We want a round robot vacuum that also mops, sold only through our own web shop, to people in flats with hard floors, a rug or two and often a pet. Plan on 60,000 a year. It has to get under a sofa that stands 100 mm off the floor and between chair legs 400 mm apart, weigh less than 4 kg, ride over door strips 8 mm high and never go down the stairs. It should hold 200 g of dirt, pull 500 Pa at the head and clean for two hours on a charge. The rating plate says 14.8 V and 35 W. It wipes hard floor in the same pass, and people must be able to wash whatever does the wiping.

It has to work with the adapter and dock we already sell. The adapter gives 19 V and 0.6 A through a 5.5 x 2.1 plug. The dock has two sprung contacts 68 mm apart that touch the robot from below, 45 mm behind its nose, and a 38 kHz infrared beacon that the robot must see from any side. It'll run with nobody at home, so IEC 60335-2-2 applies.

Each one goes out by courier in its own carton, so assume an 80 cm drop onto any face. Hair jams are what people send these back for. Customers should be able to empty it and clear hair out of it without tools, and change the battery with an ordinary screwdriver. The top is what they see on the web page, so it has to look finished. Our maker is a plastics moulder with an assembly line. Their presses run one material at a time, and assembly is by hand, with screwdrivers and bench presses.

---

The sofa sets the height. The battery, a circuit board and a cover have to stack above some floor clearance. A scanning turret needs about 20 mm above the deck. With the deck at 80 mm that makes 100 mm, with nothing to spare. I leave the turret out and steer by a gyroscope, wheel counts, infrared obstacle sensors and a bumper. The only thing that stands well above the deck is a small lens that turns the dock's beacon down onto a receiver from all sides; its cap tops out at 88 mm. The price is that the robot has no map.

**Sharing out a 330 mm disc**

The wheels sit at mid-length, 220 mm apart, so the body turns almost on its own centre. The roller lies between them. The bin takes the rear, and the battery, main board and caster take the front.

The wheel wells leave 194 mm between them. After the roller's drive and end bearing, 135 mm of brush remains. Two side brushes cover the rest: each turns about a point 92 mm off centre with an 83 mm reach, so it sweeps from 9 to 175 mm out and passes the flank by 10 mm.

I would like the fan fixed in the chassis, but its scroll is 72 mm across and there is less than 20 mm free between the cleaning head and the battery well. It goes into the bin's lid, in a well in the tub. Only a lip seal at the mouth and two spring contacts then cross the joint when the bin slides out. The drawback is that the bin can't be rinsed under a tap.

The dust chamber is about 143 cm² by 4.6 cm, or 650 ml, less 45 ml for the filter tray. 200 g fits if the dirt packs to 0.33 kg/l. Grit does; fluff fills the bin sooner. If the 200 g must hold for pet hair too, the chamber has to grow.

**Getting over the door strip**

A fixed wheel loses the floor when the body rides up on something, so each wheel hangs on an arm. The arm is the gear case itself, 54 mm from pivot to axle, and swings 28° for 25 mm of drop. The tyre carries about 12 N. A stainless spring, 0.9 mm wire and 43 turns, stretched 21.6 mm, pulls about 13 N on a 29 mm horn: 13 × 29 / 54 = 7 N at the tyre, a little more with initial tension. That is less than the load, so on flat floor the arm stays on its upper stop and the roller keeps its depth. At full drop about 2.5 N is left, enough to follow the floor but not to pull hard.

The wheel motor gives 2.6 mN·m at 5,100 rpm. Three 4:1 stages make 64:1, so about 0.12 N·m after losses, 80 rpm and 0.28 m/s on 68 mm tyres. Both wheels together push with 7 N.

An 8 mm strip passes under the 11 mm chin and meets two skids, which ramp at 18° down to 5 mm and lift the nose before the caster hits. With at most 9 N on the nose and friction of 0.3, that takes about 6 N. The caster then meets the strip's edge 5.5 mm below its axle and 9.5 mm ahead of it, which takes 9 × 9.5 / 5.5 = 16 N. That is beyond the motors' rating but within their 35 N peak, if the tyres grip the floor at 16 / 24 = 0.67. The roller guard has a 17° ramp of its own. The tyre then has to climb: 12 N × 22 mm = 0.26 N·m, against a 0.6 N·m peak. It also needs a grip of 0.84 on the edge, hence the staggered tread blocks. The mop plate's nose meets the strip last and is the steepest ramp, at 33°. Both the grip and that nose need a test.

The gears are module 0.6, and their faces widen with the torque, to 5.65 mm in mesh at the last stage. Acetal and nylon alternate, so no plastic runs on itself. The axle is headed steel in sintered bronze bushes. The tyre is TPE moulded over the finished hub, which suits presses that run one material.

**Hair and air**

The roller's motor is 27.7 mm across and can't go inside a 20 mm core. It lies parallel to the roller and drives one end through a gear pair and a toothed belt, 6:1 in all: 1,200 rpm and 0.04 N·m. To free the roller, the user pushes back two finger latches, swings the guard off, slides the roller 5.9 mm off its hexagon and drops it out. The core is an extruded section with slots for two rubber blades and two bristle strips.

The impeller is 56 mm across and turns at 14,000 rpm, so its tips run at 41 m/s. ρu² is 2.0 kPa, and I count on half of that with the flow shut off. That leaves about 500 Pa for the filter and ducts. This is an estimate until it is measured.

For mopping I choose a dry microfibre cloth on a clip-on plate. A tank could leak in the carton or on the customer's floor. The plate backs the whole cloth, and the floor squeezes it by 0.6 mm. It doesn't lift, so the owner takes it off for rugs. One run with nobody at home therefore can't both wipe the floor and clean a rug. Is that enough for you, or must the plate get a lift?

**Touching furniture and finding edges**

The bumper floats 4 mm on two light springs and shades a light gate after 1.2 mm, at about 2 N. At full speed the robot carries ½ × 3.34 × 0.28² = 0.13 J, and the springs take about 0.01 J. The controller therefore slows it to 0.1 m/s as soon as one of the five obstacle sensors sees something. That leaves 0.02 J, and a TPE strip takes what the springs don't.

Four cliff sensors look down. The front pair sits 20 mm ahead of the trailing caster roller, which is 70 ms at full speed. Just after reversing, the caster points forward and the lead is only 8 mm. The controller then holds the robot to 0.1 m/s, which gives 80 ms, until the caster has swung round; how far that takes needs a test.

**Power and leads**

The drives at their ratings draw 7.2 W for the wheels, 2.4 W for the side brushes, 8.4 W for the roller and 13.3 W for the fan. With the electronics that is about 32 W. The pack is four 18650 cells, 2.6 Ah or 38 Wh, charged at 0.53 A in about five hours from the jack or two nickel-plated pads. A rocker switch and a 10 A fuse cut every drive.

The six-core wheel leads swing with the arms, so the bulkhead beside them stops at 70 mm from the centreline. Keyed plugs suit hand assembly, and the drop switches' plugs fit no socket that carries a supply.

**Making 60,000**

Nearly everything structural is injection moulded. The chassis is one PC-ABS tray, its outer wall 4 mm at the root and 2.8 mm at the top after draft. Gear cases and wheel housings are PBT-GF30, for stiffness at the bearing seats. The visible top is painted ABS round a smoked PC display panel. Most snaps are formed through windows, which saves slides. The bumper can't avoid them: its window, buffer groove and bosses need slides and lifters. The side openings of chassis, tub and roller housing need slides too. Contacts are stamped and flat seals die-cut.

The line builds upward from the chassis: caster, side drives, arms laid in half-open saddles, cleaning head, then the housings that cap the saddles, then springs, sensors and main board. The bin slides in and the cover is screwed on from below. The bumper and its lower strip follow, then battery, roller, guard, side brushes and mop.

**Check against the brief**

- Height: met, 88 mm under a 100 mm sofa.
- Chair legs: met, 350 mm of the 400 mm over the brush tips, 330 mm across the body.
- Mass: met, 3.34 kg against 4 kg; the four 21700 cells that two hours needs add about 0.1 kg.
- 14.8 V and 35 W: met for the voltage, not shown for the power. About 32 W by calculation leaves less than a tenth in hand, so the input has to be measured.
- Two hours: missed at rated load, which gives 1.2 h. With the fan at four fifths speed it is 1.5 h, and suction falls to 64 %. Two hours needs an average of 19 W, so only light floors might reach it. The pack must grow to 2 × 32 = 64 Wh or more, which four 21700 cells of 5 Ah give. Its well and the main board then need a new layout, and charging takes over nine hours.
- 500 Pa, 200 g of real household dirt, 8 mm strips and stairs: to be tested.
- Adapter and dock: met in size. The pads are 12 mm wide, 68 mm apart, and flat from 38 to 51 mm behind the nose. They lie 11.1 mm above the floor; whether the dock's contacts reach that high has to be measured. The jack takes the 5.5 x 2.1 plug, and charging takes 16.8 × 0.53 = 8.9 W of the adapter's 11.4 W. Beacon reception from all sides is to be tested.
- Wiping in the same pass, washable: met, the cloth trails the roller and peels off its hook tape. How much weight it takes off the tyres is to be tested.
- Emptying and clearing hair without tools: met for bin and roller, missed elsewhere. Each side brush has one screw, and the caster's clip is inside the body. Brushes and caster must snap in and pull out by hand, and the caster's roller out of its fork; their hold needs a test.
- Battery with a screwdriver: met, two screws and a plug.
- Finished top: met by design, though gloss paint shows scuffs, so the robot goes into its carton in a soft wrap.
- 80 cm drop: to be tested. The packing, not drawn yet, must bear on the deck, with a hollow over the receiver that stands 8 mm above it.
- IEC 60335-2-2: to be tested. Shell, chassis, bin and gear cases are V0 grades; the deck's trim ring, the smoked and clear PC parts, filter tray, impeller, guard, mop plate, gears, wheel and brush hubs, caster and roller are not. Which of them need such a grade must be worked out first.
- 60,000 a year by this maker: met for single-material moulds and hand assembly, missed for equipment. Painting, gluing, soldering, sewing and the weld on the impeller's shroud need more than screwdrivers and presses. So the visible top's parts go out to a paint shop. The impeller comes ready joined from its supplier, the motors, switches, jack and contacts with their boards or leads soldered on, and the mop cloth with its loop tapes sewn on. That leaves the gluing. Can the maker add a gluing bench? The pace isn't shown either: each robot has 83 screws, and the line's hours and stations must be planned from that.

The larger pack, and the brushes and caster that pull out by hand, are not in the model below yet. They, the open sums and tests, and the answers on rugs and gluing hold up its release.

design.py (build123d, millimetres) builds the pieces and their assembly, and ends with product, the parts list, where each made piece names the folder of its shop programs. Its other words: bodies: what moves as one, the first standing still; joins: how the copies of a body hold; joints: a tree, each at 0 in the pose drawn; stops: copies that meet at the end of a range; couples: gears, screws, belts and cables; followers: pushed along until they touch; rolls: how it runs on the floor; springs: their two ends; cables: drawn only; order: each copy with the way it comes from, and how far; show: about six seconds of the product at work; along: threaded on before the wire is fixed; bends: pressed aside as the other moves; limbs: a latch, tab or flap that bends as part of its piece; yearly: how many are made in a year; spec: the ratings, loads, sizes and flows of such a product; drives: what moves each axis; tools: tool points with their payload. Part 1 of 4:

FILE: design.py
"""Round robot vacuum with mop. The nose points to +y, the bin pulls out to -y, the floor is z = 0."""
import functools
import math

from build123d import *


# ---------------------------------------------------------------- shell
RADIUS, HEIGHT = 165, 88
FRONT_RADIUS = 156                      # the body behind the bumper
FLOOR, FLOOR_TOP = 11.5, 15              # chassis floor
SEAM, TOP = 72, 80                      # chassis to top cover; the deck
WALL, SHELL, TALL_WALL, DRAFT = 3, 3.5, 4, 0.6     # a tall wall is measured at its root
SHUT_OFF = 3.5                          # lean of windows and hooks, where the mould's halves shut on each other
GATE_POCKET, GATE_POCKET_TOP = 0.6, 79  # room for a gate's vestige; its height under the silver ring
COVE, SMALL_COVE, FLOOR_COVE = 1.5, 1, 1.2      # inside corners of the 3 mm walls, the 2 mm walls and the chassis floor
RIM_RADIUS, RIM_ROUND, BAND_RADIUS = 164.6, 5, 149.5
DECK_RADIUS, DECK_ROUND, STEP, VALLEY, RECESS = 145.6, 2, 77, 78.3, 77
UNDER_DECK, UNDER_RECESS, UNDER_STEP = TOP - SHELL, RECESS - SHELL, STEP - WALL
END_X, END_SLANT, RIM_END, BUMPER_END = 150, 15, 3, 14.5   # the slanted gaps beside the bumper
RING_RADIUS, RING_WIDTH = 111, 4.7
NOTCH_Y, NOTCH_RADIUS, PANEL_RADIUS = 197, 120.5, 143.3    # ring and panel share the notch's arc
RECEIVER_Y, RECEIVER_D, RECEIVER_BOARD_D = 154.5, 19, 15.8
RECEIVER_MODULE, CONE_FLAT = 4, 2.5     # the height of the IRM-H6xxT module; the radius at which the cone over it ends
ARCH_Y, ARCH_RADIUS, ARCH_FLARE, ARCH_BEVEL = -141.5, 18, 20, 1.5     # button surround
BUTTON_Y, BUTTON_WIDTH, BUTTON_LENGTH, BUTTON_TRAVEL, BUTTON_BEVEL = -146, 25, 30, 3.5, 0.8
VENT_COUNT, VENT_WIDTH, VENT_PITCH = 4, 15, 18
VENT_ROWS, VENT_SLOT = (24, 30, 36, 42), 4                  # louvre bars
PLATE_PEGS, PLATE_PEG_RADIUS = (60, 135, 225, 300), 96
RING_PEGS = (45, 110, 180, 250, 315)
PEG_SLOT, PEG_PLAY = 2.7, 0.7                               # radial slots centre ring and plate however they shrink

# ---------------------------------------------------------------- bumper
BUMPER_Y, BUMPER_TRAVEL = 3, 4
BUMPER_FOOT, BAND_UNDER = 17, STEP + 0.2
STRIP_FOOT, STRIP_TOP, STRIP_INSIDE, STRIP_SEAT = 11, 12.8, 150, 15.2     # the strip runs in a rebate of the floor
BUMPER_BOSSES, BUMPER_BOSS_RADIUS, BUMPER_BOSS_TOP = (-72, -52, -20, 20, 52, 72), 161.7, 26.5
STRIP_PLAY = 0.004                                          # each way in the strip's slots, for each mm of rim from the nose
WINDOW_ANGLE, WINDOW_LOW, WINDOW_HIGH = 62, 53, 68
BUFFER_LOW, BUFFER_HIGH, BUFFER_PROUD = 27, 37, 0.5
PEG_X, PEG_BACK, PEG_FRONT = 66, 126, 131                   # wide apart: a hit from the side swings the bumper about the far peg
BUMPER_SPRING_X, BUMPER_SPRING_Z, BUMPER_SPRING_BACK, BUMPER_SPRING_FRONT = 24, 21, 141, 162
GATE_Y, GATE_Z, GATE_PRONG = PEG_BACK - BUMPER_TRAVEL - 1, 21, 6     # light gates, whose beams lie 1.2 behind the pegs

# ---------------------------------------------------------------- screws and springs
PILOT, CLEAR, BOSS = 2.3, 3.2, 6.5                          # tapping screw 2.9
SMALL_PILOT, SMALL_CLEAR, SMALL_BOSS = 1.75, 2.4, 5         # tapping screw 2.2
TOWERS, TOWER_TOP = [(84.5, 121.5), (157, -16), (104.5, -104)], 64
#                wire, outside, turns, free, fitted
WHEEL_SPRING = (0.9, 7, 43, 50, 71.6)                       # from hook to hook; about 8 N at a tyre that carries 12
BUMPER_SPRING = (0.4, 6, 10, 27, BUMPER_SPRING_FRONT - BUMPER_SPRING_BACK)
BUTTON_SPRING = (0.55, 8, 4, 19.5, 13)

# ---------------------------------------------------------------- wheel drives
MODULE, PINION_TEETH, GEAR_TEETH, ADDENDUM, SHIFT, BACKLASH = 0.6, 12, 48, 0.95, 0.35, 0.14
STAGE = MODULE * (PINION_TEETH + GEAR_TEETH) / 2
OUTPUT_FACE, PULLEY_FACE, SHAFT_D = 5.8, 5.5, 2
GEAR_WEB, OUTPUT_WEB, PULLEY_GATE = 1.8, 2.6, 7             # the gears' gates lie sunk on their webs; the radius of the pulley's
#             foot, pinion's face, wheel's face: the faces widen with the torque
FIRST_GEAR = (8.8, 3.6, 2.5)
SECOND_GEAR = (2.8, 6.1, 3)
ARM_LENGTH, ARM_DROP = 3 * STAGE, 28
TYRE_D, TYRE_WIDTH, HUB_D, TREADS = 68, 16, 56, 30
ARM_X, PIVOT_Y, AXLE_Z = 119, 44, TYRE_D / 2                # the motor's face, on the arm's pivot
AXLE_Y = PIVOT_Y - ARM_LENGTH
CASE_PLATE, CASE_DEPTH, CASE_LID, CASE_WALL = 2.5, 15.3, 2.2, 2
ARM_RADIUS, NOSE_RADIUS, SLEEVE_D, TRUNNION_D = 17.6, 15.2, 28.4, 8
ARM_SCREWS = [(10, 0), (-69.5, 12.5), (-69.5, -12.5)]
HORN_HEIGHT, HORN_WIDTH = 29, 8
EYE_HOLE, EYE_RADIUS, EYE_REACH = 2, 2.1, 3.4               # the spring's two eyes, which fit inside its hooks
SPRING_X, SPRING_Z = ARM_X + CASE_DEPTH + CASE_LID / 2, AXLE_Z + HORN_HEIGHT
SPRING_FRONT = PIVOT_Y - EYE_REACH - EYE_HOLE / 2
SPRING_BACK = SPRING_FRONT - WHEEL_SPRING[4]
WELL_IN, WELL_OUT, WELL_BACK, WELL_FRONT, SHELF_BACK, HOUSING_ROOF = 100, 139, -46, 60, 32, 54.5
HOUSING_SCREWS = [(120, -52.5), (104, 66.5), (145.3, 26)]
DROP_SWITCH = (120.8, 37.4, HOUSING_ROOF)                   # pushed in by 1.7, which is 0.3 past the latest operating point
PADDLE_BACK, PADDLE_FRONT, PADDLE_FOOT, PADDLE_TOP = 5.6, 8, 17, 24
SWITCH_HOLES, SWITCH_HEIGHT, PLUNGER_OUT, PLUNGER_TRAVEL = [(-4.75, -7.3), (4.75, -7.3)], 6.4, 2, 1.8
SWITCH_TAGS = (-7.5, 0, 7.5)                                # COM, NO, NC
AXLE_D, AXLE_FLATS, STUB_D = 6, 5, 4
AXLE_STEPS = (-11.85, -3.85, 2.65, 8.6, 18)                 # hub hexagon, journal, collar and gear hexagon, neck and stub
COLLAR_D, COLLAR, NECK_D, NECK_END = 7.5, 0.8, 4.8, 14.1     # collar and neck trap the axle between its bushes
BUSH_FLANGE, BUSH_LENGTH, SPOT_FACE = 1.5, 4.5, 0.5
BUSH_D, SMALL_BUSH_D, SMALL_BUSH_LENGTH, BEARING_BOSS = 9, 7, 4, 13
RIB_D, CRUSH = 1.2, 0.16                                    # crush ribs in the seats of the flanged bushes
PRESS, PIN_PRESS, BUSH_PLAY = 0.06, 0.02, 0.04              # bushes and hexagons; 2 mm pins and knurled shafts
WHEEL_MOTOR_HOLES, MOTOR_LENGTH, ENCODER_Z, MOTOR_TAGS = 17, 30.8, -32.4, 9.3
MAGNET_D, MAGNET_HEIGHT, MAGNET_Z = 11, 2, ENCODER_Z - 5.3   # its face runs 0.6 over the Hall latches

# ---------------------------------------------------------------- side brushes
BRUSH_X, BRUSH_Y, BRUSH_CASE_ANGLE, BRUSH_RADIUS = 92, 94, 212, 83     # the tips pass the flank by 10
FINE_MODULE, BRUSH_TEETH, BRUSH_IDLER = 0.5, 66, (FLOOR_TOP + 2.5, 4.3, 3.2)
BRUSH_STAGE = FINE_MODULE * (PINION_TEETH + BRUSH_TEETH) / 2
BRUSH_CASE_RADIUS, BRUSH_CASE_TOP, BRUSH_LID_TOP, BRUSH_GEAR_WEB = 19.7, 25.5, 27.5, FLOOR_TOP + 4.4
BRUSH_EARS = [(BRUSH_STAGE, 23.2), (BRUSH_STAGE, -23.2)]
HUB_FOOT, HUB_SEAT, HUB_SOCKET, HUB_TOP, HUB_FLAT, HUB_RADIUS = 4.4, 6.4, 7.6, 10, 9, 17
TUFT_ANGLES, TUFT_ROOT, TUFT_Z, TUFT_SLOPE, TUFT_SLEEVE = (0, 120, 240), 6.5, 7.9, 20, 7
TUFT_D, TUFT_HOLE, FILAMENT, GLUE_ROOM, MOTOR_HOLES = 2.4, 2.5, 0.4, 0.3, 16

# ---------------------------------------------------------------- roller
ROLLER_Y, ROLLER_Z, ROLLER_HALF, CORE_D, CORE_BORE = -8, 18, 70.2, 20, 9
TUNNEL_RADIUS, TUNNEL_FOOT, TUNNEL_LEFT, TUNNEL_RIGHT = 21, 7, -86, 76.5
GUARD_FOOT, BRISTLE_BITE = TUNNEL_FOOT - 2.5, 0.8            # the floor bends the bristles by their bite
MOUTH_HALF, MOUTH_LOW, MOUTH_HIGH = 60, 32, 48
GASKET_LAND, GASKET_FLARE, GASKET_RISE, GASKET_LIP = 3, 7.4, 3, 0.8     # the bin bends the lip back by 0.7 on its barbs, by 1.2 pushed right home
MOUTH_OUTSIDE, SEAT_BACK, FLANGE_FRONT = TUNNEL_RADIUS + WALL - ROLLER_Y, -23, 32
ROLLER_SCREWS = [(55, 28), (-55, 28), (86, -27.5), (-91.5, -27.5)]
HEAD_OPENING, RAMP_END = 22, 34                             # front edges of the floor's opening and of the guard's ramp
TONGUE_X, TONGUE_HALF, TONGUE_FOOT, TONGUE_TOP = 50, 5, 8.8, 11
LATCH_ROOT, LATCH_BARB, LATCH_END, LATCH_LEDGE, LATCH_BITE, LATCH_LEAD = 24, 45, 52, 12.9, 1.2, 0.7
BELT_PITCH, SMALL_PULLEY, LARGE_PULLEY, IDLER_TEETH = 2, 16, 32, 36   # GT2 belt, 110 long
BELT_CENTRES, BELT_ANGLE, BELT_CASE_RADIUS = 30.7, 55, 13.8     # taut with the play of idler and axle taken up
ROLLER_MOTOR_AT = BELT_CENTRES + MODULE * (PINION_TEETH + IDLER_TEETH) / 2
BELT_EARS, BELT_LID_SCREWS = [(18, -18.5), (22, 17.5)], [(15.2, 0), (ROLLER_MOTOR_AT + 9.5, 0)]

# ---------------------------------------------------------------- caster, battery and electrics
CASTER_Y, CASTER_TRAIL, CASTER_D, CASTER_WIDTH, CASTER_WELL, CASTER_ROOF = 124, 6, 22, 14, 44, 32
SKIRT_FOOT, SKIRT_RADIUS, FORK_ROOF = 16, 20.8, 25
SKID_X, SKID_WIDTH, SKID_FOOT = 25, 3.6, 5                  # two skids lift the nose onto a sill before the caster meets it
PACK_Y, PACK_LENGTH, PACK_SIDE, DOOR = 69, 68, 37, 2.5
PLUG_X, PLUG_Y, PLUG_HALF, ALCOVE_TOP, ALCOVE_ROOF = -20, 43.3, 6.7, 38, 2    # the pack's plug, reached through the door
SOUND_HOLES = [(x, y) for x in (58, 62, 66) for y in (40, 44, 48)]
DOOR_SCREWS = [(0, PACK_Y + 24.5), (0, PACK_Y - 24.5)]
BOARD, BOARD_Z, BOARD_HALF, BOARD_BACK, BOARD_FRONT = 1.6, 57, 65, 38, 118
BOARD_POSTS = [(46, 49), (43, 102)]
DISPLAY_Y, DISPLAY_Z, DISPLAY_SCREWS = 113, 69.6, [(x, y) for x in (30, -30) for y in (9, -9)]
OBSTACLE_ANGLES, OBSTACLE_RADIUS, OBSTACLE_Z = (56, 28, 0, -28, -56), 151.7, 52
CLIFFS, CLIFF_TOP, CLIFF_SCREW = [(59, 142, 121), (16, 144, 335)], 31, 9.7   # bearing from the nose, radius, heading
CLIFF_EYES = [(-2.8, 0), (2.8, 0)]
DOCK_PAD_X, DOCK_PAD_Y = 34, 115
NICHE_X, NICHE_Y, NICHE_HALF, NICHE_TOP, NICHE_WALL, ROCKER_Z, JACK_Z = 141, -68, 13.5, 53, 2.3, 42.5, 25.5
CONTACT_X, CONTACT_Y, CONTACT_Z = (-42, -56), -21.6, 57

# ---------------------------------------------------------------- bin and mop
BAY_HALF, LEDGE_HALF, BIN_HALF, BIN_FRONT = 97, 93, 97.1, -34
BIN_FOOT, BIN_RIM, BIN_ROOF, BIN_WALL, DECK = FLOOR_TOP + 0.1, 60, 71.6, 2.8, 2.5
HINGE_Y, HINGE_Z, HINGE_X, TUB_LUG, LID_LUG = BIN_FRONT + 4.5, BIN_RIM, 84, 4, 6
LID_OPEN, LID_HEEL = 110, 13.55                             # past its dead point the lid's heels lie on the tub's wall
GRIP_HALF, GRIP_DEPTH, BUTTON_COLLAR = 14, 9, 73.5
BAFFLE_HALF, BAFFLE_BACK, BAFFLE_WALL, BAFFLE_FOOT = GRIP_HALF + 3, -156.5, 1.8, BIN_RIM - GRIP_DEPTH - 3     # between finger notch and impeller
SCROLL_Y, FAN_X, FAN_WELL, SCROLL_RADIUS, SCROLL_FLOOR = -112, 3.5, 42, 36, 44
IMPELLER_D, IMPELLER_Z, BLADE_HEIGHT, BLADE_ROOT, BLADES, EYE_D = 56, 48.8, 6.5, 0.75, 9, 26
SCROLL_EARS, SCROLL_EAR_RADIUS = (90, 200, 355), 38.7
FILTER_X, FILTER_Y, FILTER_WIDTH, FILTER_LENGTH, TRAY_FOOT, TRAY_ARM = 68.5, -90, 44, 68, 44.8, 12
FOAM, FOAM_FITTED, RIM_LIP = 2, 1.4, 1.2                    # gaskets of lid, plenum and filter, squeezed by 30 %
DECK_SCREWS, FAN_LEAD_HOLE = [(80, -44), (62, -140)], (-39, -114)
BARB_X, BARB_BACK = 36, -143
CATCH_ANGLES, CATCH_WIDTH, CATCH_BEND = {"left catch": 189.5, "right catch": 170.5}, 12, 6.5
CATCH_LEAD, CATCH_LEAD_SLOPE, CATCH_LEAD_DEPTH = 1.1, 25, 4     # the catches' lead-ins in the tub's rim
MOP_FRONT, MOP_HALF, MOP_RADIUS, MOP_Z, MOP_RIM = -42, 92, 158, 2.4, 10.5
MOP_LIP_FRONT, MOP_LIP_BACK, MOP_LIP_Z, CLOTH = -55, -59, 1.4, 3     # the floor squeezes the cloth by 0.6
MOP_HOOK_X, MOP_HOOK_Y, MOP_HOOK_HALF, MOP_HOOK_BITE, MOP_PEG = 36.5, -102, 6, 1, (70, -75)
MOP_RIBS, MOP_CROSS_RIBS = (20, 46, MOP_PEG[0], MOP_HALF - 1, 114), (MOP_PEG[1], -114, -135)
TAPE_LENGTH, TAPE_WIDTH, TAPE_THICKNESS = 120, 20, 1
PAD_Y, PAD_Z = BIN_FRONT - 6.9, 64.8
BUTTON_FOOT, BUTTON_PIN = BIN_RIM + DECK + BUTTON_TRAVEL, 3.6


# ================================================================ outlines and features
def sin(a):
    return math.sin(math.radians(a))


def cos(a):
    return math.cos(math.radians(a))


def bearing(angle, radius, y=0):
    """The point at that angle from the nose, clockwise."""
    return radius * sin(angle), y + radius * cos(angle)


def both(points):
    """The points on the right side, then their twins on the left."""
    return [(side * x, y) for side in (1, -1) for x, y in points]


def rect(x0, x1, y0, y1, r=0):
    with BuildSketch() as s:
        with Locations(((x0 + x1) / 2, (y0 + y1) / 2)):
            RectangleRounded(abs(x1 - x0), abs(y1 - y0), r) if r else Rectangle(abs(x1 - x0), abs(y1 - y0))
    return s.sketch


def discs(d, *points):
    with BuildSketch() as s:
        with Locations(*(points or [(0, 0)])):
            Circle(d / 2)
    return s.sketch


def hexagon(flats):
    with BuildSketch() as s:
        RegularPolygon(flats / 2, 6, major_radius=False)
    return s.sketch


def oval(width, length):
    with BuildSketch() as s:
        Ellipse(length / 2, width / 2, rotation=90)
    return s.sketch


def poly(*corners):
    """A polygon; a corner (x, y, r) is rounded."""
    with BuildSketch() as s:
        Polygon(*[c[:2] for c in corners], align=None)
        for x, y, r in (c for c in corners if len(c) > 2):
            fillet(s.vertices().sort_by_distance((x, y, 0))[0], r)
    return s.sketch


def link(a, ra, b, rb):
    """Two circles and the tangents between them."""
    heading = math.degrees(math.atan2(b[1] - a[1], b[0] - a[0]))
    spread = math.degrees(math.acos((ra - rb) / math.dist(a, b)))
    on = lambda c, r, turn: (c[0] + r * cos(heading + turn), c[1] + r * sin(heading + turn))
    with BuildSketch() as s:
        with BuildLine():
            ThreePointArc(on(a, ra, spread), on(a, ra, 180), on(a, ra, -spread))
            Line(on(a, ra, -spread), on(b, rb, -spread))
            ThreePointArc(on(b, rb, -spread), on(b, rb, 0), on(b, rb, spread))
            Line(on(b, rb, spread), on(a, ra, spread))
        make_face()
    return s.sketch


def sketch(*added, less=(), within=None):
    """Outlines joined, trimmed to another, and with holes."""
    with BuildSketch() as s:
        add(added)
        if within:
            add(within, mode=Mode.INTERSECT)
        if less:
            add(less, mode=Mode.SUBTRACT)
    return s.sketch


def spread(outline, places):
    return sketch(*[outline.moved(place) for place in places])


def around(outline, angles, centre=(0, 0)):
    """Copies of an outline drawn at the nose, turned clockwise by each angle."""
    return spread(outline, [Location(centre, -a) for a in angles])


def pair(outline):
    """The outline and its mirror image on the left side."""
    return sketch(outline, *[-f if f.normal_at().Z < 0 else f for f in outline.mirror(Plane.YZ).faces()])


def prisms(outline, a, b, taper=DRAFT, plane=Plane.XY):
    """The outline at level a, drawn to level b; it narrows by the taper on the way."""
    start, way = plane.offset(a), plane.z_dir * math.copysign(1, b - a)
    solids = [Solid.extrude(start * face, way * abs(b - a)) for face in outline.faces()]
    sides = lambda s: [f for f in s.faces() if abs(f.normal_at().dot(way)) < 0.5]
    return [s.draft(sides(s), Plane(start.origin, z_dir=way), taper) for s in solids] if taper else solids


def stand(outline, a, b, taper=DRAFT, plane=Plane.XY):
    """Boss, rib or wall from its root at a to its tip at b."""
    add(prisms(outline, a, b, taper, plane))


def sink(outline, a, b, taper=DRAFT, plane=Plane.XY):
    """Pocket from its mouth at a to its floor at b."""
    add(prisms(outline, a, b, taper, plane), mode=Mode.SUBTRACT)


def plate(outline, a, b, plane=Plane.XY):
    stand(outline, a, b, 0, plane)


def pierce(outline, a, b, plane=Plane.XY):
    sink(outline, a, b, 0, plane)


def pilot(d, points, a, b):
    """Cored holes for tapping screws, of that diameter half way down."""
    sink(discs(d + abs(b - a) * sin(DRAFT), *points), a, b)


def corners_of(part, inside=True):
    """The sharp edges of a part: its inside corners, or its outside ones."""
    first, found = {}, ShapeList()
    for face in part.faces():
        for edge in face.edges():
            normal = face.normal_at(edge @ 0.5)
            if edge in first and normal.cross(edge % 0.5).dot(first[edge]) * (1 if inside else -1) > 0.4:
                found.append(edge)
            first[edge] = normal
    return found


def at_level(edges, *levels):
    """Those of the edges that lie flat at one of the heights."""
    return edges.filter_by(lambda e: any(all(abs((e @ t).Z - z) < 0.001 for t in (0, 0.4, 1)) for z in levels))


def rounded(pocket, r, mouth):
    """A pocket with all its corners rounded but for the edges of its mouth, which lies at that height."""
    edges = corners_of(pocket, inside=False)
    return pocket.fillet(r, edges - at_level(edges, mouth))


def turned(*corners, y=0, angle=None):
    """The profile (r, z) revolved about the upright axis at y: all round, or by the angle to each side of the nose."""
    face = Plane.YZ * poly(*corners).face()
    return Solid.revolve(face, 2 * angle if angle else 360, Axis.Z).rotate(Axis.Z, -angle if angle else 0).translate((0, y, 0))


AHEAD = Plane((0, 0, 0), x_dir=(-1, 0, 0), z_dir=(0, 1, 0))     # outlines (-x, z), levels y
ASTERN = Plane.XZ                                               # outlines (x, z), levels -y
ACROSS = Plane.YZ                                               # outlines (y, z), levels x
CLIFF_PLACES = [Location(bearing(side * a, r), h if side > 0 else 180 - h) for side in (1, -1) for a, r, h in CLIFFS]
BRUSH_CASES = [Location((BRUSH_X, BRUSH_Y), BRUSH_CASE_ANGLE), Location((-BRUSH_X, BRUSH_Y), 180 - BRUSH_CASE_ANGLE)]
GATES = [Location((side * PEG_X, GATE_Y)) for side in (1, -1)]
TAPE_PLACES = [place for side in (1, -1) for place in (Location((side * 70, MOP_LIP_BACK - 11.5)), Location(bearing(180 - side * 27, 132.6), side * 27))]


def behind(y):
    """All that lies behind the slanted cuts that cross the rim at y."""
    slope = math.tan(math.radians(END_SLANT))
    return poly((-200, -200), (200, -200), (200, y - (200 - END_X) * slope), (END_X - 20, y + 20 * slope),
                (20 - END_X, y + 20 * slope), (-200, y - (200 - END_X) * slope))


def body_outline(inset=0):
    return sketch(sketch(discs(2 * (RADIUS - inset)), within=behind(RIM_END - inset)), discs(2 * (FRONT_RADIUS - inset)))


def ring_outline(inset=0):
    return sketch(discs(2 * (RING_RADIUS - inset)), less=discs(2 * (NOTCH_RADIUS + inset), (0, NOTCH_Y)))


def notched(outline, radius):
    """The outline with a blended bay round the receiver."""
    with BuildSketch() as s:
        add(outline)
        add(discs(2 * radius, (0, RECEIVER_Y)), mode=Mode.SUBTRACT)
        fillet([v for v in s.vertices() if 1 < abs(v.X) < radius + 1 and v.Y > PANEL_RADIUS - 10], 10)
    return s.sketch


def panel_outline(inset=0):
    lens = sketch(discs(2 * (PANEL_RADIUS - inset)), within=discs(2 * (NOTCH_RADIUS - inset), (0, NOTCH_Y)))
    return notched(lens, 17.5 + inset)


def arch_outline(grow=0):
    """The surround of the bin button: a round nose and two flanks that flare to the rear."""
    return link((0, ARCH_Y), ARCH_RADIUS + grow, (0, ARCH_Y - 60), ARCH_RADIUS + grow + 60 * sin(ARCH_FLARE))


def rim_body(inset=0, foot=SEAM):
    """The full disc with the rim's rounded edge."""
    return turned((0, foot), (RIM_RADIUS - inset + (SEAM - foot) * 0.012, foot), (RIM_RADIUS - inset - 0.1, TOP - inset, RIM_ROUND - inset), (0, TOP - inset))


# ================================================================ shell
PACK_WELL = (-PACK_LENGTH / 2 - 0.6, PACK_LENGTH / 2 + 0.6, PACK_Y - PACK_SIDE / 2 - 0.6, PACK_Y + PACK_SIDE / 2 + 0.6)
PACK_TOP, BAY_END = FLOOR + DOOR + PACK_SIDE + 0.3, WELL_BACK - WALL
WALL_RIBS, FLOOR_RIBS, BULKHEAD_Y, BULKHEAD_TOP = (20, 103), (-85, -93), 33.5, 40
BULKHEAD_HALF = 70                      # it ends short of the wheel motors' plugs and leads, which swing with the arms


def housing_ears():
    return [link((x, y), BOSS / 2, (min(x, WELL_OUT), min(max(y, WELL_BACK), WELL_FRONT)), BOSS / 2) for x, y in HOUSING_SCREWS]


def alcove(inset=0):
    return rect(PLUG_X - 8 + inset, PLUG_X + 8 - inset, BULKHEAD_Y + WALL + 0.1 + inset, PACK_WELL[2] + 2)


def chassis_wells():
    """What is cored from below: battery well and alcove, caster well, screw towers, board posts, the ties beside the wheels and the cliff sensors' tubes"""
    return [rounded(prisms(rect(*PACK_WELL), FLOOR, PACK_TOP)[0], SMALL_COVE, FLOOR), *prisms(alcove(), FLOOR, ALCOVE_TOP),
            rounded(prisms(discs(CASTER_WELL, (0, CASTER_Y)), FLOOR, CASTER_ROOF)[0], COVE, FLOOR),
            *prisms(discs(7.5, *both(TOWERS)), FLOOR, TOWER_TOP - WALL), *prisms(discs(4.4, *both(BOARD_POSTS)), FLOOR, BOARD_Z - 11.5),
            *prisms(discs(3, *both([(HOUSING_SCREWS[2][0] + 4.5, HOUSING_SCREWS[2][1])])), FLOOR, AXLE_Z - WALL),
            *prisms(spread(sketch(rect(-5.05, -0.55, -2.65, 2.65), rect(0.3, 5.35, -2.65, 2.65)), CLIFF_PLACES), FLOOR + 1.2, CLIFF_TOP)]


def niche_pocket():
    """Recess and cut-outs for the main switch and the charging jack"""
    holes = sketch(rect(NICHE_Y - 9.55, NICHE_Y + 9.55, ROCKER_Z - 6.45, ROCKER_Z + 6.45), discs(8.2, (NICHE_Y, JACK_Z)))
    recess = rect(NICHE_Y - NICHE_HALF, NICHE_Y + NICHE_HALF, FLOOR_TOP + 0.6, NICHE_TOP, 2)
    return [*prisms(recess, NICHE_X, RADIUS, -1, ACROSS), *prisms(holes, NICHE_X, NICHE_X - NICHE_WALL, 0, ACROSS)]


def spring_barrels():
    return prisms(pair(discs(6.8, (BUMPER_SPRING_X, BUMPER_SPRING_Z))), FRONT_RADIUS, BUMPER_SPRING_BACK, plane=AHEAD)


def peg_tabs(grow=0, travel=0):
    return pair(rect(PEG_X - 7 - grow, PEG_X + 7 + grow, PEG_BACK - 2 - grow - travel, PEG_FRONT + 12, 3))


def nut_trap():
    """Two hooked cheeks that hold the jack's nut behind the niche and keep it from turning"""
    wall = NICHE_X - NICHE_WALL
    return sketch(rect(wall - 6.4, wall + 0.5, NICHE_Y - 8.7, NICHE_Y + 8.7),
                  less=[rect(wall - 4.2, NICHE_X, NICHE_Y - 6.6, NICHE_Y + 6.6), rect(wall - 7, wall, NICHE_Y - 4.3, NICHE_Y + 4.3)])


def make_chassis():
    """Tray with the bin bay open to the rear."""
    left, right, back, front = PACK_WELL
    with BuildPart() as p:
        stand(body_outline(), FLOOR_TOP, FLOOR)
        add(turned((RADIUS - 2.5, FLOOR), (RADIUS + 1, FLOOR), (RADIUS + 1, FLOOR + 3.5)), mode=Mode.SUBTRACT)
        rebate = sketch(discs(2 * RADIUS), less=[discs(2 * (STRIP_INSIDE - BUMPER_TRAVEL - 0.2), (0, BUMPER_Y)), behind(BUMPER_END - BUMPER_TRAVEL - 4)])
        pierce(sketch(rebate, peg_tabs(1, BUMPER_TRAVEL)), FLOOR, STRIP_TOP + 0.2)
        with BuildPart():
            skid = poly((CASTER_Y + 21.5, FLOOR), (CASTER_Y + 2, SKID_FOOT), (CASTER_Y - 4, SKID_FOOT), (CASTER_Y - 18, FLOOR))
            plate(skid, -RADIUS, RADIUS, ACROSS)
            add(prisms(pair(rect(SKID_X - SKID_WIDTH / 2, SKID_X + SKID_WIDTH / 2, 0, RADIUS)), FLOOR, 0), mode=Mode.INTERSECT)
        # outer wall, the two walls of the bin bay, wall ribs and the bulkhead ahead of the roller
        inside = sketch(body_outline(TALL_WALL), less=pair(rect(0, BAY_HALF + TALL_WALL, -200, BAY_END)))
        bay = [rect(-BAY_HALF, BAY_HALF, -200, BAY_END + 1), sketch(rect(-RADIUS, RADIUS, -200, TOWERS[2][1]), within=body_outline(TALL_WALL))]
        stand(sketch(body_outline(), less=[inside, *bay]), FLOOR_TOP, SEAM)
        ribs = [around(rect(-1.3, 1.3, r - 8, r - 2), (a, -a)) for a in WALL_RIBS for r in [FRONT_RADIUS if a < 90 else RADIUS]]
        stand(sketch(*ribs), FLOOR_TOP, TOWER_TOP)
        stand(rect(-BULKHEAD_HALF, BULKHEAD_HALF, BULKHEAD_Y, BULKHEAD_Y + WALL), FLOOR_TOP, BULKHEAD_TOP)
        floor_ribs = sketch(*[rect(BAY_HALF + 2, RADIUS, y - 1.2, y + 1.2) for y in FLOOR_RIBS], rect(118.8, 121.2, -RADIUS, BAY_END - 6), within=discs(2 * RADIUS - 4))
        stand(pair(floor_ribs), FLOOR_TOP, FLOOR_TOP + 8)
        # wheel wells, up to the height of the pivot
        well = sketch(rect(BAY_HALF, WELL_OUT + WALL, BAY_END, WELL_FRONT + WALL), rect(BAY_HALF, BAY_HALF + TALL_WALL, BAY_END - 3, BAY_END + 1), *housing_ears()[:2],
                      rect(WELL_OUT, WELL_OUT + 8, PIVOT_Y + 2, PIVOT_Y + 6), rect(WELL_OUT, FRONT_RADIUS - 4, HOUSING_SCREWS[2][1] - BOSS / 2, HOUSING_SCREWS[2][1] + BOSS / 2),
                      less=[rect(WELL_IN, WELL_OUT, WELL_BACK, WELL_FRONT), rect(WELL_IN, RADIUS, PIVOT_Y + 6, WELL_FRONT)])
        stand(pair(well), FLOOR_TOP, AXLE_Z)
        for side in (1, -1):
            pierce(discs(SLEEVE_D + 0.3, (PIVOT_Y, AXLE_Z)), side * (BAY_HALF - 1), side * (WELL_IN + 1), ACROSS)
            pierce(discs(TRUNNION_D + 0.3, (PIVOT_Y, AXLE_Z)), side * (WELL_OUT - 1), side * (WELL_OUT + 4), ACROSS)
        # battery well, caster well, screw towers and board posts
        stand(rect(left - WALL, right + WALL, back - WALL, front + WALL, 3), FLOOR_TOP, PACK_TOP + WALL)
        stand(rect(PLUG_X - 11, PLUG_X + 11, BULKHEAD_Y + 1, back), FLOOR_TOP, ALCOVE_TOP + ALCOVE_ROOF)
        stand(sketch(discs(CASTER_WELL + 2 * WALL, (0, CASTER_Y)), pair(rect(8.5, 13.5, CASTER_Y, OBSTACLE_RADIUS))), FLOOR_TOP, CASTER_ROOF + WALL)
        stand(discs(11, (0, CASTER_Y)), CASTER_ROOF + WALL, 42)
        ties = [link((x, y), r, (1.12 * x, 1.12 * y), r) for (x, y), r in zip(TOWERS, (6, 6, 1.5))]
        stand(pair(sketch(discs(12, TOWERS[2]), *ties, within=body_outline(1))), FLOOR_TOP, TOWER_TOP)
        stand(discs(8, *both(BOARD_POSTS)), FLOOR_TOP, BOARD_Z)
        # sensor holders, spring barrels, bosses for light gates and gearboxes
        stand(around(pair(rect(8.5, 13.5, OBSTACLE_RADIUS - 2.4, FRONT_RADIUS - 1.5)), OBSTACLE_ANGLES), FLOOR_TOP, SEAM)
        stand(pair(rect(BUMPER_SPRING_X - 5.2, BUMPER_SPRING_X + 5.2, BUMPER_SPRING_BACK - WALL, FRONT_RADIUS - 3.5)), FLOOR_TOP, BUMPER_SPRING_Z + 5.2)
        stand(spread(discs(SMALL_BOSS, *SWITCH_HOLES), GATES), FLOOR_TOP, GATE_Z)
        plate(spread(discs(2.2, SWITCH_HOLES[0]), GATES), GATE_Z, GATE_Z + 3)
        stand(spread(discs(BOSS, *BRUSH_EARS), BRUSH_CASES), FLOOR_TOP, BRUSH_CASE_TOP - 2)
        stand(discs(SMALL_BOSS, *both([(DOCK_PAD_X, DOCK_PAD_Y)])), FLOOR_TOP, 20)
        # niche for the main switch and the charging jack
        stand(sketch(rect(NICHE_X - NICHE_WALL, RADIUS, NICHE_Y - NICHE_HALF - WALL, NICHE_Y + NICHE_HALF + WALL), within=discs(2 * RADIUS - 2)), FLOOR_TOP, NICHE_TOP + WALL)
        # the corners between walls, ribs and towers are rounded, then those at the floor, but for the wheel wells and the open rear of the bay
        in_well = lambda at: WELL_IN - 1 < abs(at.X) < WELL_OUT + (1.5 if at.Y < PIVOT_Y else 5) and WELL_BACK - 1 < at.Y < WELL_FRONT + 1
        corners = lambda: corners_of(p.part).filter_by(lambda e: not in_well(e @ 0.5) and (e @ 0.5).Z > FLOOR_TOP - 1)
        fillet(corners().filter_by(lambda e: abs((e % 0.5).Z) > 0.9 and e.length > 7), COVE)
        fillet(at_level(corners(), FLOOR_TOP).filter_by(lambda e: (e @ 0.5).Y > FLOOR_RIBS[1]), FLOOR_COVE)
        # holders of the cliff sensors, door bosses, the bin's stops, and the trap for the jack's nut
        stand(spread(sketch(rect(-7, 7, -4.3, 4.3, 2), link((5, 0), SMALL_BOSS / 2, (CLIFF_SCREW, 0), SMALL_BOSS / 2)), CLIFF_PLACES), FLOOR_TOP, CLIFF_TOP)
        stand(discs(12, *DOOR_SCREWS), FLOOR_TOP, FLOOR_TOP + 1.7)
        stand(sketch(*[link(at, BOSS / 2, (0, PACK_Y), BOSS / 2) for at in DOOR_SCREWS]), FLOOR_TOP, 24)
        stand(pair(rect(BAY_HALF - 1.8, BAY_HALF + 1.5, BIN_FRONT - 0.5, BIN_FRONT + 2)), FLOOR_TOP, FLOOR_TOP + 10)
        stand(nut_trap(), FLOOR_TOP, JACK_Z + 3.5)
        plate(rect(NICHE_X - NICHE_WALL - 4, NICHE_X - 1, NICHE_Y - 1, NICHE_Y + 1), FLOOR_TOP, JACK_Z - 7.6)
        add(niche_pocket(), mode=Mode.SUBTRACT)
        # openings of the floor: bin bay, roller, belt case, wheels, brush shafts, sound holes, bumper pegs, the dock pads' plugs; ledges for the guard's latches
        beside_walls = sketch(rect(TUNNEL_RIGHT, BAY_HALF - 0.8, ROLLER_Y - 14.5, 10), pair(rect(DOCK_PAD_X - 6.3, DOCK_PAD_X + 6.3, DOCK_PAD_Y - 7.6, DOCK_PAD_Y - 2.8)))
        openings = sketch(rect(-LEDGE_HALF, LEDGE_HALF, -200, BIN_FRONT - 1), rect(TUNNEL_LEFT - 0.5, TUNNEL_RIGHT + 0.5, BIN_FRONT - 2, HEAD_OPENING),
                          pair(sketch(rect(WELL_IN, WELL_OUT, WELL_BACK, WELL_FRONT), less=rect(WELL_IN, ARM_X - 1.5, SHELF_BACK, WELL_FRONT))),
                          discs(BEARING_BOSS + 0.3, *both([(BRUSH_X, BRUSH_Y)])), discs(CLEAR, *ROLLER_SCREWS), discs(2, *both(SOUND_HOLES)),
                          pair(rect(PEG_X - 2.3, PEG_X + 2.3, PEG_BACK - BUMPER_TRAVEL, PEG_FRONT)), beside_walls)
        sink(openings, FLOOR_TOP, FLOOR, -DRAFT)
        sink(beside_walls, FLOOR_TOP, FLOOR_TOP + COVE, -DRAFT)
        with BuildPart():       # coves of the shelves under the wheel motors
            plate(pair(rect(WELL_IN - 1, ARM_X - 1.7, SHELF_BACK + 0.2, WELL_FRONT + 1)), FLOOR_TOP, FLOOR_TOP + COVE)
            rooms = prisms(pair(rect(WELL_IN - 0.1, WELL_OUT, 0, WELL_FRONT + 0.1)), AXLE_Z, FLOOR_TOP, 0)
            add([rounded(room, COVE, AXLE_Z) for room in rooms], mode=Mode.SUBTRACT)
        pierce(pair(rect(LATCH_BARB - 1, LATCH_END + 1, HEAD_OPENING - 1, HEAD_OPENING + LATCH_BITE + 0.6)), FLOOR_TOP, LATCH_LEDGE)
        # cores from below
        add(chassis_wells(), mode=Mode.SUBTRACT)
        pierce(link(DOOR_SCREWS[0], 4, DOOR_SCREWS[1], 4), FLOOR, FLOOR + DOOR)
        pierce(discs(SMALL_BUSH_D - PRESS, (0, CASTER_Y)), CASTER_ROOF, CASTER_ROOF + SMALL_BUSH_LENGTH - 0.5)
        pierce(spread(sketch(rect(-6, 6, -3.5, 3.5, 1), rect(0, 6 + GATE_POCKET, -1.5, 1.5)), CLIFF_PLACES), FLOOR, FLOOR + 1.2)     # the windows' seats, with room for their gates
        pilot(PILOT, DOOR_SCREWS, FLOOR, 22.5)
        pierce(discs(SMALL_PILOT, *both([(DOCK_PAD_X, DOCK_PAD_Y)])), FLOOR, 18.8)
        # cores from above
        pierce(sketch(discs(CLEAR, *both(TOWERS)), discs(STUB_D + 0.25, (0, CASTER_Y))), TOWER_TOP, CASTER_ROOF)
        pilot(PILOT, both(BOARD_POSTS), BOARD_Z, BOARD_Z - 9.5)
        pilot(PILOT, both(HOUSING_SCREWS), AXLE_Z, AXLE_Z - 12)
        pilot(PILOT, [tuple((case * Location(at)).position)[:2] for case in BRUSH_CASES for at in BRUSH_EARS], BRUSH_CASE_TOP - 2, FLOOR + 2)
        pierce(spread(discs(SMALL_PILOT, SWITCH_HOLES[1]), GATES), GATE_Z, FLOOR + 2)
        pierce(spread(discs(SMALL_PILOT, (CLIFF_SCREW, 0)), CLIFF_PLACES), CLIFF_TOP, CLIFF_TOP - 6.5)
        slot = sketch(rect(-11.4, 11.4, OBSTACLE_RADIUS - 0.3, OBSTACLE_RADIUS + BOARD + 0.3), rect(-8.4, 8.4, OBSTACLE_RADIUS - 1, FRONT_RADIUS + 2))
        sink(around(slot, OBSTACLE_ANGLES), SEAM, OBSTACLE_Z)
        pierce(rect(PLUG_X - PLUG_HALF - 0.1, PLUG_X + PLUG_HALF + 0.1, PLUG_Y - 3.1, PLUG_Y + 3.1), ALCOVE_TOP + ALCOVE_ROOF, ALCOVE_TOP)     # cut-out of the battery socket
        add(spring_barrels(), mode=Mode.SUBTRACT)
    return p.part


def lead_notch():
    """Open to the front, under the bumper's band: room for the receiver's plug and lead, and a flat for the gate"""
    return prisms(sketch(rect(-3.5, 3.5, RECEIVER_Y - 11.5, RADIUS), rect(-6.5, 6.5, RECEIVER_Y - 6.5, RADIUS), rect(-16, 16, FRONT_RADIUS - 1.3, RADIUS)), STEP, SEAM)


def make_top_cover():
    """Deck with recesses for plate, ring and panel; raised rim at the rear, a step for the bumper's band in front."""
    with BuildPart() as p:
        add(turned((0, SEAM), (BAND_RADIUS - 1.6, SEAM), (BAND_RADIUS - 1.6, VALLEY), (0, VALLEY)))
        add(turned((BAND_RADIUS - 1.8, SEAM), (RIM_RADIUS, SEAM), (RIM_RADIUS - 0.1, TOP, RIM_ROUND), (BAND_RADIUS + 0.4, TOP, 3), (BAND_RADIUS - 1.8, VALLEY - 0.2)))
        add(prisms(behind(RIM_END), SEAM, TOP + 1), mode=Mode.INTERSECT)
        add(turned((0, SEAM), (FRONT_RADIUS - 0.6, SEAM), (FRONT_RADIUS - 0.7, STEP, 1), (0, STEP)))
        add(turned((0, STEP), (DECK_RADIUS + 0.1, STEP), (DECK_RADIUS, TOP, DECK_ROUND), (0, TOP)))
        pierce(sketch(rect(-30, 30, RECEIVER_Y - 25, RADIUS), less=notched(discs(2 * DECK_RADIUS + 0.4), 15.3), within=rect(-22, 22, 0, RADIUS)), TOP, STEP)
        sink(sketch(ring_outline(-0.15), panel_outline(-0.15)), TOP, RECESS)
        sink(arch_outline(0.7), TOP, SEAM)
        sink(arch_outline(0.6 + ARCH_BEVEL), TOP, TOP - ARCH_BEVEL, 45)
        # hollow, following the outside
        solid = [discs(2 * (RING_RADIUS + WALL)), arch_outline(3.5), sketch(discs(2 * (NOTCH_RADIUS + WALL), (0, NOTCH_Y)), within=discs(2 * (PANEL_RADIUS + SHELL)))]
        pierce(sketch(discs(2 * (FRONT_RADIUS - SHELL)), less=arch_outline(3.5)), SEAM, UNDER_RECESS)
        pierce(sketch(discs(2 * (FRONT_RADIUS - SHELL)), less=solid), UNDER_RECESS, UNDER_STEP)
        pierce(sketch(discs(2 * (DECK_RADIUS - WALL)), less=solid), UNDER_STEP, UNDER_DECK)
        with BuildPart(mode=Mode.SUBTRACT):
            add(turned((BAND_RADIUS + 1.5, SEAM), (RIM_RADIUS - WALL, SEAM), (RIM_RADIUS - WALL - 0.1, UNDER_DECK, 2), (BAND_RADIUS + 3.5, UNDER_DECK), (BAND_RADIUS + 1.5, UNDER_STEP)))
            add(prisms(sketch(behind(RIM_END - WALL), less=arch_outline(3.5)), SEAM, TOP), mode=Mode.INTERSECT)
        # latch ribs, bin guides, ribs of the deck, board keepers and the lips that centre it in the chassis
        ribs = sketch(pair(rect(BARB_X - 14, BARB_X + 5, BARB_BACK - 2.2, BARB_BACK - 0.2)), pair(rect(69, 71, -160, BIN_FRONT - 4)),
                      around(rect(-1, 1, RING_RADIUS, RADIUS), [s * a for a in (100, 120) for s in (1, -1)]), less=arch_outline(1.5), within=discs(2 * RIM_RADIUS - 4))
        stand(ribs, UNDER_DECK, SEAM)
        plate(around(pair(rect(8.5, 10.5, OBSTACLE_RADIUS - 1.5, OBSTACLE_RADIUS + 2)), OBSTACLE_ANGLES), UNDER_STEP, SEAM)
        for radius, angles in ((FRONT_RADIUS, (42, 74)), (RADIUS, (110, 130))):
            stand(around(rect(-6, 6, radius - 6.4, radius - 3.8), [s * a for a in angles for s in (1, -1)]), UNDER_DECK, SEAM - 5)
        # bosses and openings
        stand(discs(BOSS, *both(TOWERS)), UNDER_DECK + 0.2, TOWER_TOP)
        pilot(PILOT, both(TOWERS), TOWER_TOP, UNDER_DECK - 1)
        display = [(x, DISPLAY_Y + y) for x, y in DISPLAY_SCREWS]
        stand(discs(SMALL_BOSS, *display), UNDER_RECESS, DISPLAY_Z + BOARD)
        pierce(discs(SMALL_PILOT, *display), DISPLAY_Z + BOARD, RECESS)
        slots = [around(link((0, r - PEG_PLAY), PEG_SLOT / 2, (0, r + PEG_PLAY), PEG_SLOT / 2), angles)
                 for r, angles in ((PLATE_PEG_RADIUS, PLATE_PEGS), (RING_RADIUS - RING_WIDTH / 2, RING_PEGS))]
        sink(sketch(rect(-26, 26, DISPLAY_Y - 27, DISPLAY_Y + 13, 3), *slots), UNDER_RECESS, RECESS)
        add(lead_notch(), mode=Mode.SUBTRACT)
    return p.part


def make_centre_plate():
    with BuildPart() as p:
        stand(ring_outline(RING_WIDTH + 0.1), RECESS, TOP)
        plate(discs(2.4, *[bearing(a, PLATE_PEG_RADIUS) for a in PLATE_PEGS]), RECESS, RECESS - WALL)
    return p.part


def gate_pockets():
    """Under the ring's edges: room for the vestiges of the centre plate's gate and the panel's"""
    edges = (RING_WIDTH - RING_RADIUS, NOTCH_Y - NOTCH_RADIUS)
    return prisms(sketch(*[rect(-4, 4, y - GATE_POCKET - 0.2, y + GATE_POCKET + 0.2) for y in edges]), RECESS, GATE_POCKET_TOP, SHUT_OFF)


def make_silver_ring():
    with BuildPart() as p:
        stand(sketch(ring_outline(0.05), less=ring_outline(RING_WIDTH)), RECESS, TOP)
        stand(sketch(ring_outline(0.15), less=ring_outline(RING_WIDTH - 0.1)), TOP, TOP + 0.4, 45)
        plate(discs(2.4, *[bearing(a, RING_RADIUS - RING_WIDTH / 2) for a in RING_PEGS]), RECESS, RECESS - WALL)
        add(gate_pockets(), mode=Mode.SUBTRACT)
    return p.part


def make_display_panel():
    with BuildPart() as p:
        stand(panel_outline(0.1), RECESS, TOP)
        chamfer(p.edges().group_by(Axis.Z)[-1], 0.3)
    return p.part


def window_band(gap=0):
    """The bevelled band of the bumper's wall that the infrared window fills."""
    inner, outer = RADIUS - SHELL - 1, RADIUS + 0.5
    return turned((inner, WINDOW_LOW + 0.3 + gap), (outer, WINDOW_LOW + gap), (outer, WINDOW_HIGH - 4 * gap), (inner, WINDOW_HIGH - 0.3 - 4 * gap),
                  y=BUMPER_Y, angle=WINDOW_ANGLE - gap / 2)


def buffer_band(gap=0):
    """The rubber buffer, or its groove in the bumper's wall."""
    floor, face = RADIUS - 1.5, RADIUS + BUFFER_PROUD
    return turned((floor, BUFFER_LOW + 0.2 + gap), (face, BUFFER_LOW + gap), (face, BUFFER_HIGH - gap), (floor, BUFFER_HIGH - 0.2 - gap),
                  y=BUMPER_Y, angle=WINDOW_ANGLE - gap / 2)


def receiver_outline(grow=0):
    """The receiver's board; a flat keys it in the bumper"""
    return sketch(discs(RECEIVER_BOARD_D + 2 * grow), within=rect(-10, 10, -10, 6.3 + grow / 2))


def bumper_shell():
    lean = (TOP - BUMPER_FOOT) * sin(DRAFT)
    return turned((RADIUS - SHELL, BUMPER_FOOT), (RADIUS, BUMPER_FOOT), (RADIUS - lean, TOP, RIM_ROUND), (BAND_RADIUS, TOP, 1.5), (BAND_RADIUS, BAND_UNDER),
                  (RADIUS - SHELL - lean, BAND_UNDER, 2), y=BUMPER_Y, angle=100)

def make_bumper():
    bosses = [bearing(a, BUMPER_BOSS_RADIUS, BUMPER_Y) for a in BUMPER_BOSSES]
    with BuildPart() as p:
        add(bumper_shell())
        sink(behind(BUMPER_END), TOP, BUMPER_FOOT - 1)
        # the band swells under the receiver
        with BuildSketch(mode=Mode.PRIVATE) as swell:
            add(sketch(rect(-20, 20, RECEIVER_Y - 15, RECEIVER_Y + 3), less=discs(2 * BAND_RADIUS + 0.6, (0, BUMPER_Y))))
            add(sketch(discs(22, (0, RECEIVER_Y)), within=rect(-20, 20, 0, RECEIVER_Y + 3)))
            fillet([v for v in swell.vertices() if 5 < abs(v.X) < 12 and v.Y < RECEIVER_Y], 8)
        plate(swell.sketch, BAND_UNDER, TOP)
        pierce(discs(16.2, (0, RECEIVER_Y)), TOP, TOP - 0.5)
        pierce(receiver_outline(0.2).moved(Location((0, RECEIVER_Y))), TOP, TOP - 1.5)
        pierce(discs(12, (0, RECEIVER_Y - 1)), TOP, BAND_UNDER)
        add([window_band(), buffer_band()], mode=Mode.SUBTRACT)
        # bosses for the lower strip and seats for the springs
        boss = sketch(link((0, BUMPER_BOSS_RADIUS), SMALL_BOSS / 2, (0, RADIUS), SMALL_BOSS / 2 + 0.3), within=discs(2 * RADIUS - 2))
        stand(around(boss, BUMPER_BOSSES, (0, BUMPER_Y)), BUMPER_FOOT, BUMPER_BOSS_TOP)
        pierce(discs(SMALL_PILOT, *bosses), BUMPER_FOOT, BUMPER_BOSS_TOP - 1)
        plate(pair(discs(7, (BUMPER_SPRING_X, BUMPER_SPRING_Z))), BUMPER_SPRING_FRONT, BUMPER_SPRING_FRONT + 2.6, AHEAD)
        stand(pair(discs(4.4, (BUMPER_SPRING_X, BUMPER_SPRING_Z))), BUMPER_SPRING_FRONT, BUMPER_SPRING_FRONT - 2.8, 8, AHEAD)
    return p.part


def make_bumper_window():
    """Infrared-clear band in front of the obstacle sensors"""
    with BuildPart() as p:
        add(bumper_shell())
        add(window_band(0.05), mode=Mode.INTERSECT)
    return p.part


def make_bumper_buffer():
    """Spares the furniture"""
    with BuildPart() as p:
        add(buffer_band(0.05))
    return p.part


def strip_slots(width):
    """Slots along the rim, longer toward the ends, take up the shrinkage of strip and bumper; across the rim the thin strip gives"""
    play = lambda a: STRIP_PLAY * BUMPER_BOSS_RADIUS * math.radians(a)
    return sketch(*[around(link((-play(a), BUMPER_BOSS_RADIUS), width / 2, (play(a), BUMPER_BOSS_RADIUS), width / 2), [a], (0, BUMPER_Y)) for a in BUMPER_BOSSES])


def make_bumper_strip():
    """Traps the bumper under the chassis and is its ramped chin; the pegs run in the floor's slots, and their vanes shade the light gates"""
    chin = [(STRIP_INSIDE, STRIP_FOOT), (RADIUS - 5.6, STRIP_FOOT), (RADIUS, BUMPER_FOOT - 1.4), (RADIUS, BUMPER_FOOT)]
    with BuildPart() as p:
        add(turned(*chin, (STRIP_INSIDE, BUMPER_FOOT), y=BUMPER_Y, angle=100))
        with BuildPart(mode=Mode.SUBTRACT):
            add(turned((0, STRIP_TOP), (RADIUS - 5.8, STRIP_TOP, COVE), (RADIUS - 3.8, BUMPER_FOOT), (0, BUMPER_FOOT), y=BUMPER_Y))
            sink(strip_slots(8), STRIP_TOP, BUMPER_FOOT)
        sink(behind(BUMPER_END - 0.7), STRIP_FOOT, BUMPER_FOOT + 1, -DRAFT)
        plate(peg_tabs(), STRIP_FOOT, STRIP_TOP)
        stand(pair(rect(PEG_X - 2, PEG_X + 2, PEG_BACK, PEG_FRONT)), STRIP_TOP, FLOOR_TOP + 2)
        stand(pair(rect(PEG_X - 1.1, PEG_X + 1.1, PEG_BACK + 0.1, PEG_FRONT - 0.1)), FLOOR_TOP + 2, GATE_Z + SWITCH_HEIGHT - 1)
        sink(strip_slots(4.7), STRIP_FOOT, STRIP_SEAT)
        pierce(strip_slots(SMALL_CLEAR), STRIP_SEAT, BUMPER_FOOT)
    return p.part


def make_receiver_lens():
    """All-round light guide: the cone in its roof turns the beams down to the receiver."""
    r, roof, board = RECEIVER_D / 2, HEIGHT - 2, TOP - 0.5
    flat = board + RECEIVER_MODULE + 0.5        # the cone ends clear of the module
    with BuildPart() as p:
        add(turned((6.7, board), (8.05, board), (8.05, TOP), (r - 0.2, TOP), (r - 0.3, roof), (5, roof), (CONE_FLAT, flat + 1.2), (0, flat + 1.2),
                   (0, flat), (CONE_FLAT, flat), (5, roof - 1.2), (6.6, roof - 1.2)))
    return p.part


def make_receiver_cap():
    r, foot = RECEIVER_D / 2, HEIGHT - 2
    with BuildPart() as p:
        add(turned((0, foot - 0.7), (CONE_FLAT, foot - 0.7), (4.7, foot), (r, foot), (r, HEIGHT, 1.2), (0, HEIGHT)))
    return p.part


def make_battery_door():
    with BuildPart() as p:
        half, side = PACK_LENGTH / 2 + 0.35, PACK_SIDE / 2 + 0.35
        plate(sketch(rect(-half, half, PACK_Y - side, PACK_Y + side, 1), link(DOOR_SCREWS[0], 3.8, DOOR_SCREWS[1], 3.8), alcove(0.25),
                     less=discs(CLEAR, *DOOR_SCREWS)), FLOOR, FLOOR + DOOR)
    return p.part


def make_cliff_window():
    with BuildPart() as p:
        plate(rect(-5.9, 5.9, -3.4, 3.4, 1), 0, 1.2)
    return p.part


# ================================================================ gears and shafts
def gear(module, teeth):
    """Involute spur gear, 20 degrees. Pinions are shifted out and have a tooth on the x axis; wheels are shifted in and have a gap there."""
    shift = SHIFT if teeth == PINION_TEETH else -SHIFT
    pitch = module * teeth / 2
    base, tip, root = pitch * cos(20), pitch + module * (ADDENDUM + shift), pitch - module * (1.25 - shift)
    involute = lambda r: math.sqrt(max(r / base, 1) ** 2 - 1) - math.acos(min(base / r, 1))
    thick = module * (math.pi / 2 + 2 * shift * math.tan(math.radians(20))) - BACKLASH / 2
    half = lambda r: math.degrees(thick / 2 / pitch + involute(pitch) - involute(r))
    at = lambda r, a: (r * cos(a), r * sin(a))
    edges, step, radii = [], 360 / teeth, (root, (max(root, base) + tip) / 2, tip)
    for k in range(teeth):
        a = step * (k + (shift < 0) / 2)
        edges += [Edge.make_three_point_arc(*[at(r, a - half(r)) for r in radii]), Edge.make_line(at(tip, a - half(tip)), at(tip, a + half(tip))),
                  Edge.make_three_point_arc(*[at(r, a + half(r)) for r in radii[::-1]]), Edge.make_line(at(root, a + half(root)), at(root, a + step - half(root)))]
    return Face(Wire(edges))


def pulley_radius(teeth):
    return teeth * BELT_PITCH / 2 / math.pi - 0.25


def pulley(teeth):
    """GT2 pulley: round grooves 0.75 deep."""
    groove = link((0, pulley_radius(teeth) - 0.2), 0.55, (0, pulley_radius(teeth) + 1), 0.7)
    return sketch(discs(2 * pulley_radius(teeth)), less=around(groove, [360 * k / teeth for k in range(teeth)]))


def lead_in(d, z, way, at=(0, 0), size=0.3):
    """Chamfer on the mouth of a bore at z; way is the direction into the bore."""
    sink(discs(d + 2 * size, at), z, z + way * size, 45)


def pinion(module):
    with BuildPart() as p:
        plate(gear(module, PINION_TEETH), 0, 4)
        pierce(discs(SHAFT_D), 0, 4)
    return p.part


def make_pinion():
    return pinion(MODULE)


def make_brush_pinion():
    return pinion(FINE_MODULE)


def compound_gear(module, teeth, pinion_face, face):
    """Pinion below, wheel above; the wheel is cored to an even web."""
    with BuildPart() as p:
        plate(gear(module, PINION_TEETH), 0, pinion_face)
        plate(gear(module, teeth), pinion_face, pinion_face + face)
        pierce(sketch(discs(module * teeth - 6), less=discs(6.5)), pinion_face + face, pinion_face + GEAR_WEB)
        pierce(discs(2.15), 0, pinion_face + face)
        lead_in(2.15, 0, 1)
    return p.part


def make_first_gear():
    return compound_gear(MODULE, GEAR_TEETH, *FIRST_GEAR[1:])


def make_second_gear():
    return compound_gear(MODULE, GEAR_TEETH, *SECOND_GEAR[1:])


def make_output_gear():
    with BuildPart() as p:
        plate(gear(MODULE, GEAR_TEETH), 0, OUTPUT_FACE)
        sink(sketch(discs(MODULE * GEAR_TEETH - 6.5), less=discs(11)), OUTPUT_FACE, OUTPUT_WEB)
        pierce(hexagon(AXLE_FLATS - PRESS), 0, OUTPUT_FACE)
        pierce(discs(COLLAR_D - PRESS), 0, COLLAR)
    return p.part


def axle_profile():
    end, _, journal, seat, tip = AXLE_STEPS
    r, stub = AXLE_D / 2 - 0.03, STUB_D / 2 - 0.03
    return [(0, end), (AXLE_D / 2 - 0.9, end), (r, end + 0.5), (r, journal), (COLLAR_D / 2, journal), (COLLAR_D / 2, journal + COLLAR), (r, journal + COLLAR), (r, seat),
            (NECK_D / 2, seat), (NECK_D / 2, NECK_END), (stub, NECK_END), (stub, tip - 0.4), (STUB_D / 2 - 0.4, tip), (0, tip)]


def make_axle():
    """Headed: a hexagon for the hub or roller, the journal, a collar, a hexagon for the gear or pulley, and a stub for the lid's bush."""
    end, hub, journal, seat, _ = AXLE_STEPS
    with BuildPart() as p:
        add(turned(*axle_profile()))
        for a, b in ((end, hub), (journal + COLLAR, seat)):
            pierce(sketch(discs(10), less=hexagon(AXLE_FLATS)), a, b)
        pierce(discs(3), end, end + 7)                              # M3
        add(turned((0, end + 6), (1.25, end + 6), (1.25, end + 9), (0, end + 9.75)), mode=Mode.SUBTRACT)
    return p.part


def make_bush():
    """Oil-filled flanged bush."""
    r = BUSH_D / 2
    with BuildPart() as p:
        add(turned((AXLE_D / 2, -BUSH_FLANGE), (r + 1, -BUSH_FLANGE), (r + 1, 0), (r, 0), (r, BUSH_LENGTH - 0.3), (r - 0.3, BUSH_LENGTH), (AXLE_D / 2, BUSH_LENGTH)))
    return p.part


def make_small_bush():
    r, bore, length = SMALL_BUSH_D / 2, (STUB_D + BUSH_PLAY) / 2, SMALL_BUSH_LENGTH
    with BuildPart() as p:
        add(turned((bore, 0), (r, 0), (r, length - 0.3), (r - 0.3, length), (bore, length)))
    return p.part


def coil(wire, outside, turns, free, fitted):
    """The coil's envelope. A wheel spring's two crossed hooks, in the eyes of horn and housing, lie within it and are not drawn"""
    with BuildPart() as p:
        plate(sketch(discs(outside), less=discs(outside - 2 * wire)), 0, fitted)
    return p.part


def make_wheel_spring():
    return coil(*WHEEL_SPRING)


def make_bumper_spring():
    return coil(*BUMPER_SPRING)


def make_button_spring():
    return coil(*BUTTON_SPRING)


# ================================================================ wheel drives
# A gear case's z runs outward from the motor's face; an arm's x runs forward from the pivot.
def arm_outline(inset=0):
    axle, first = (-ARM_LENGTH, 0), (-STAGE, 0)
    return sketch(link(axle, ARM_RADIUS - inset, first, ARM_RADIUS - inset), link(first, ARM_RADIUS - inset, (0, 0), NOSE_RADIUS - inset))
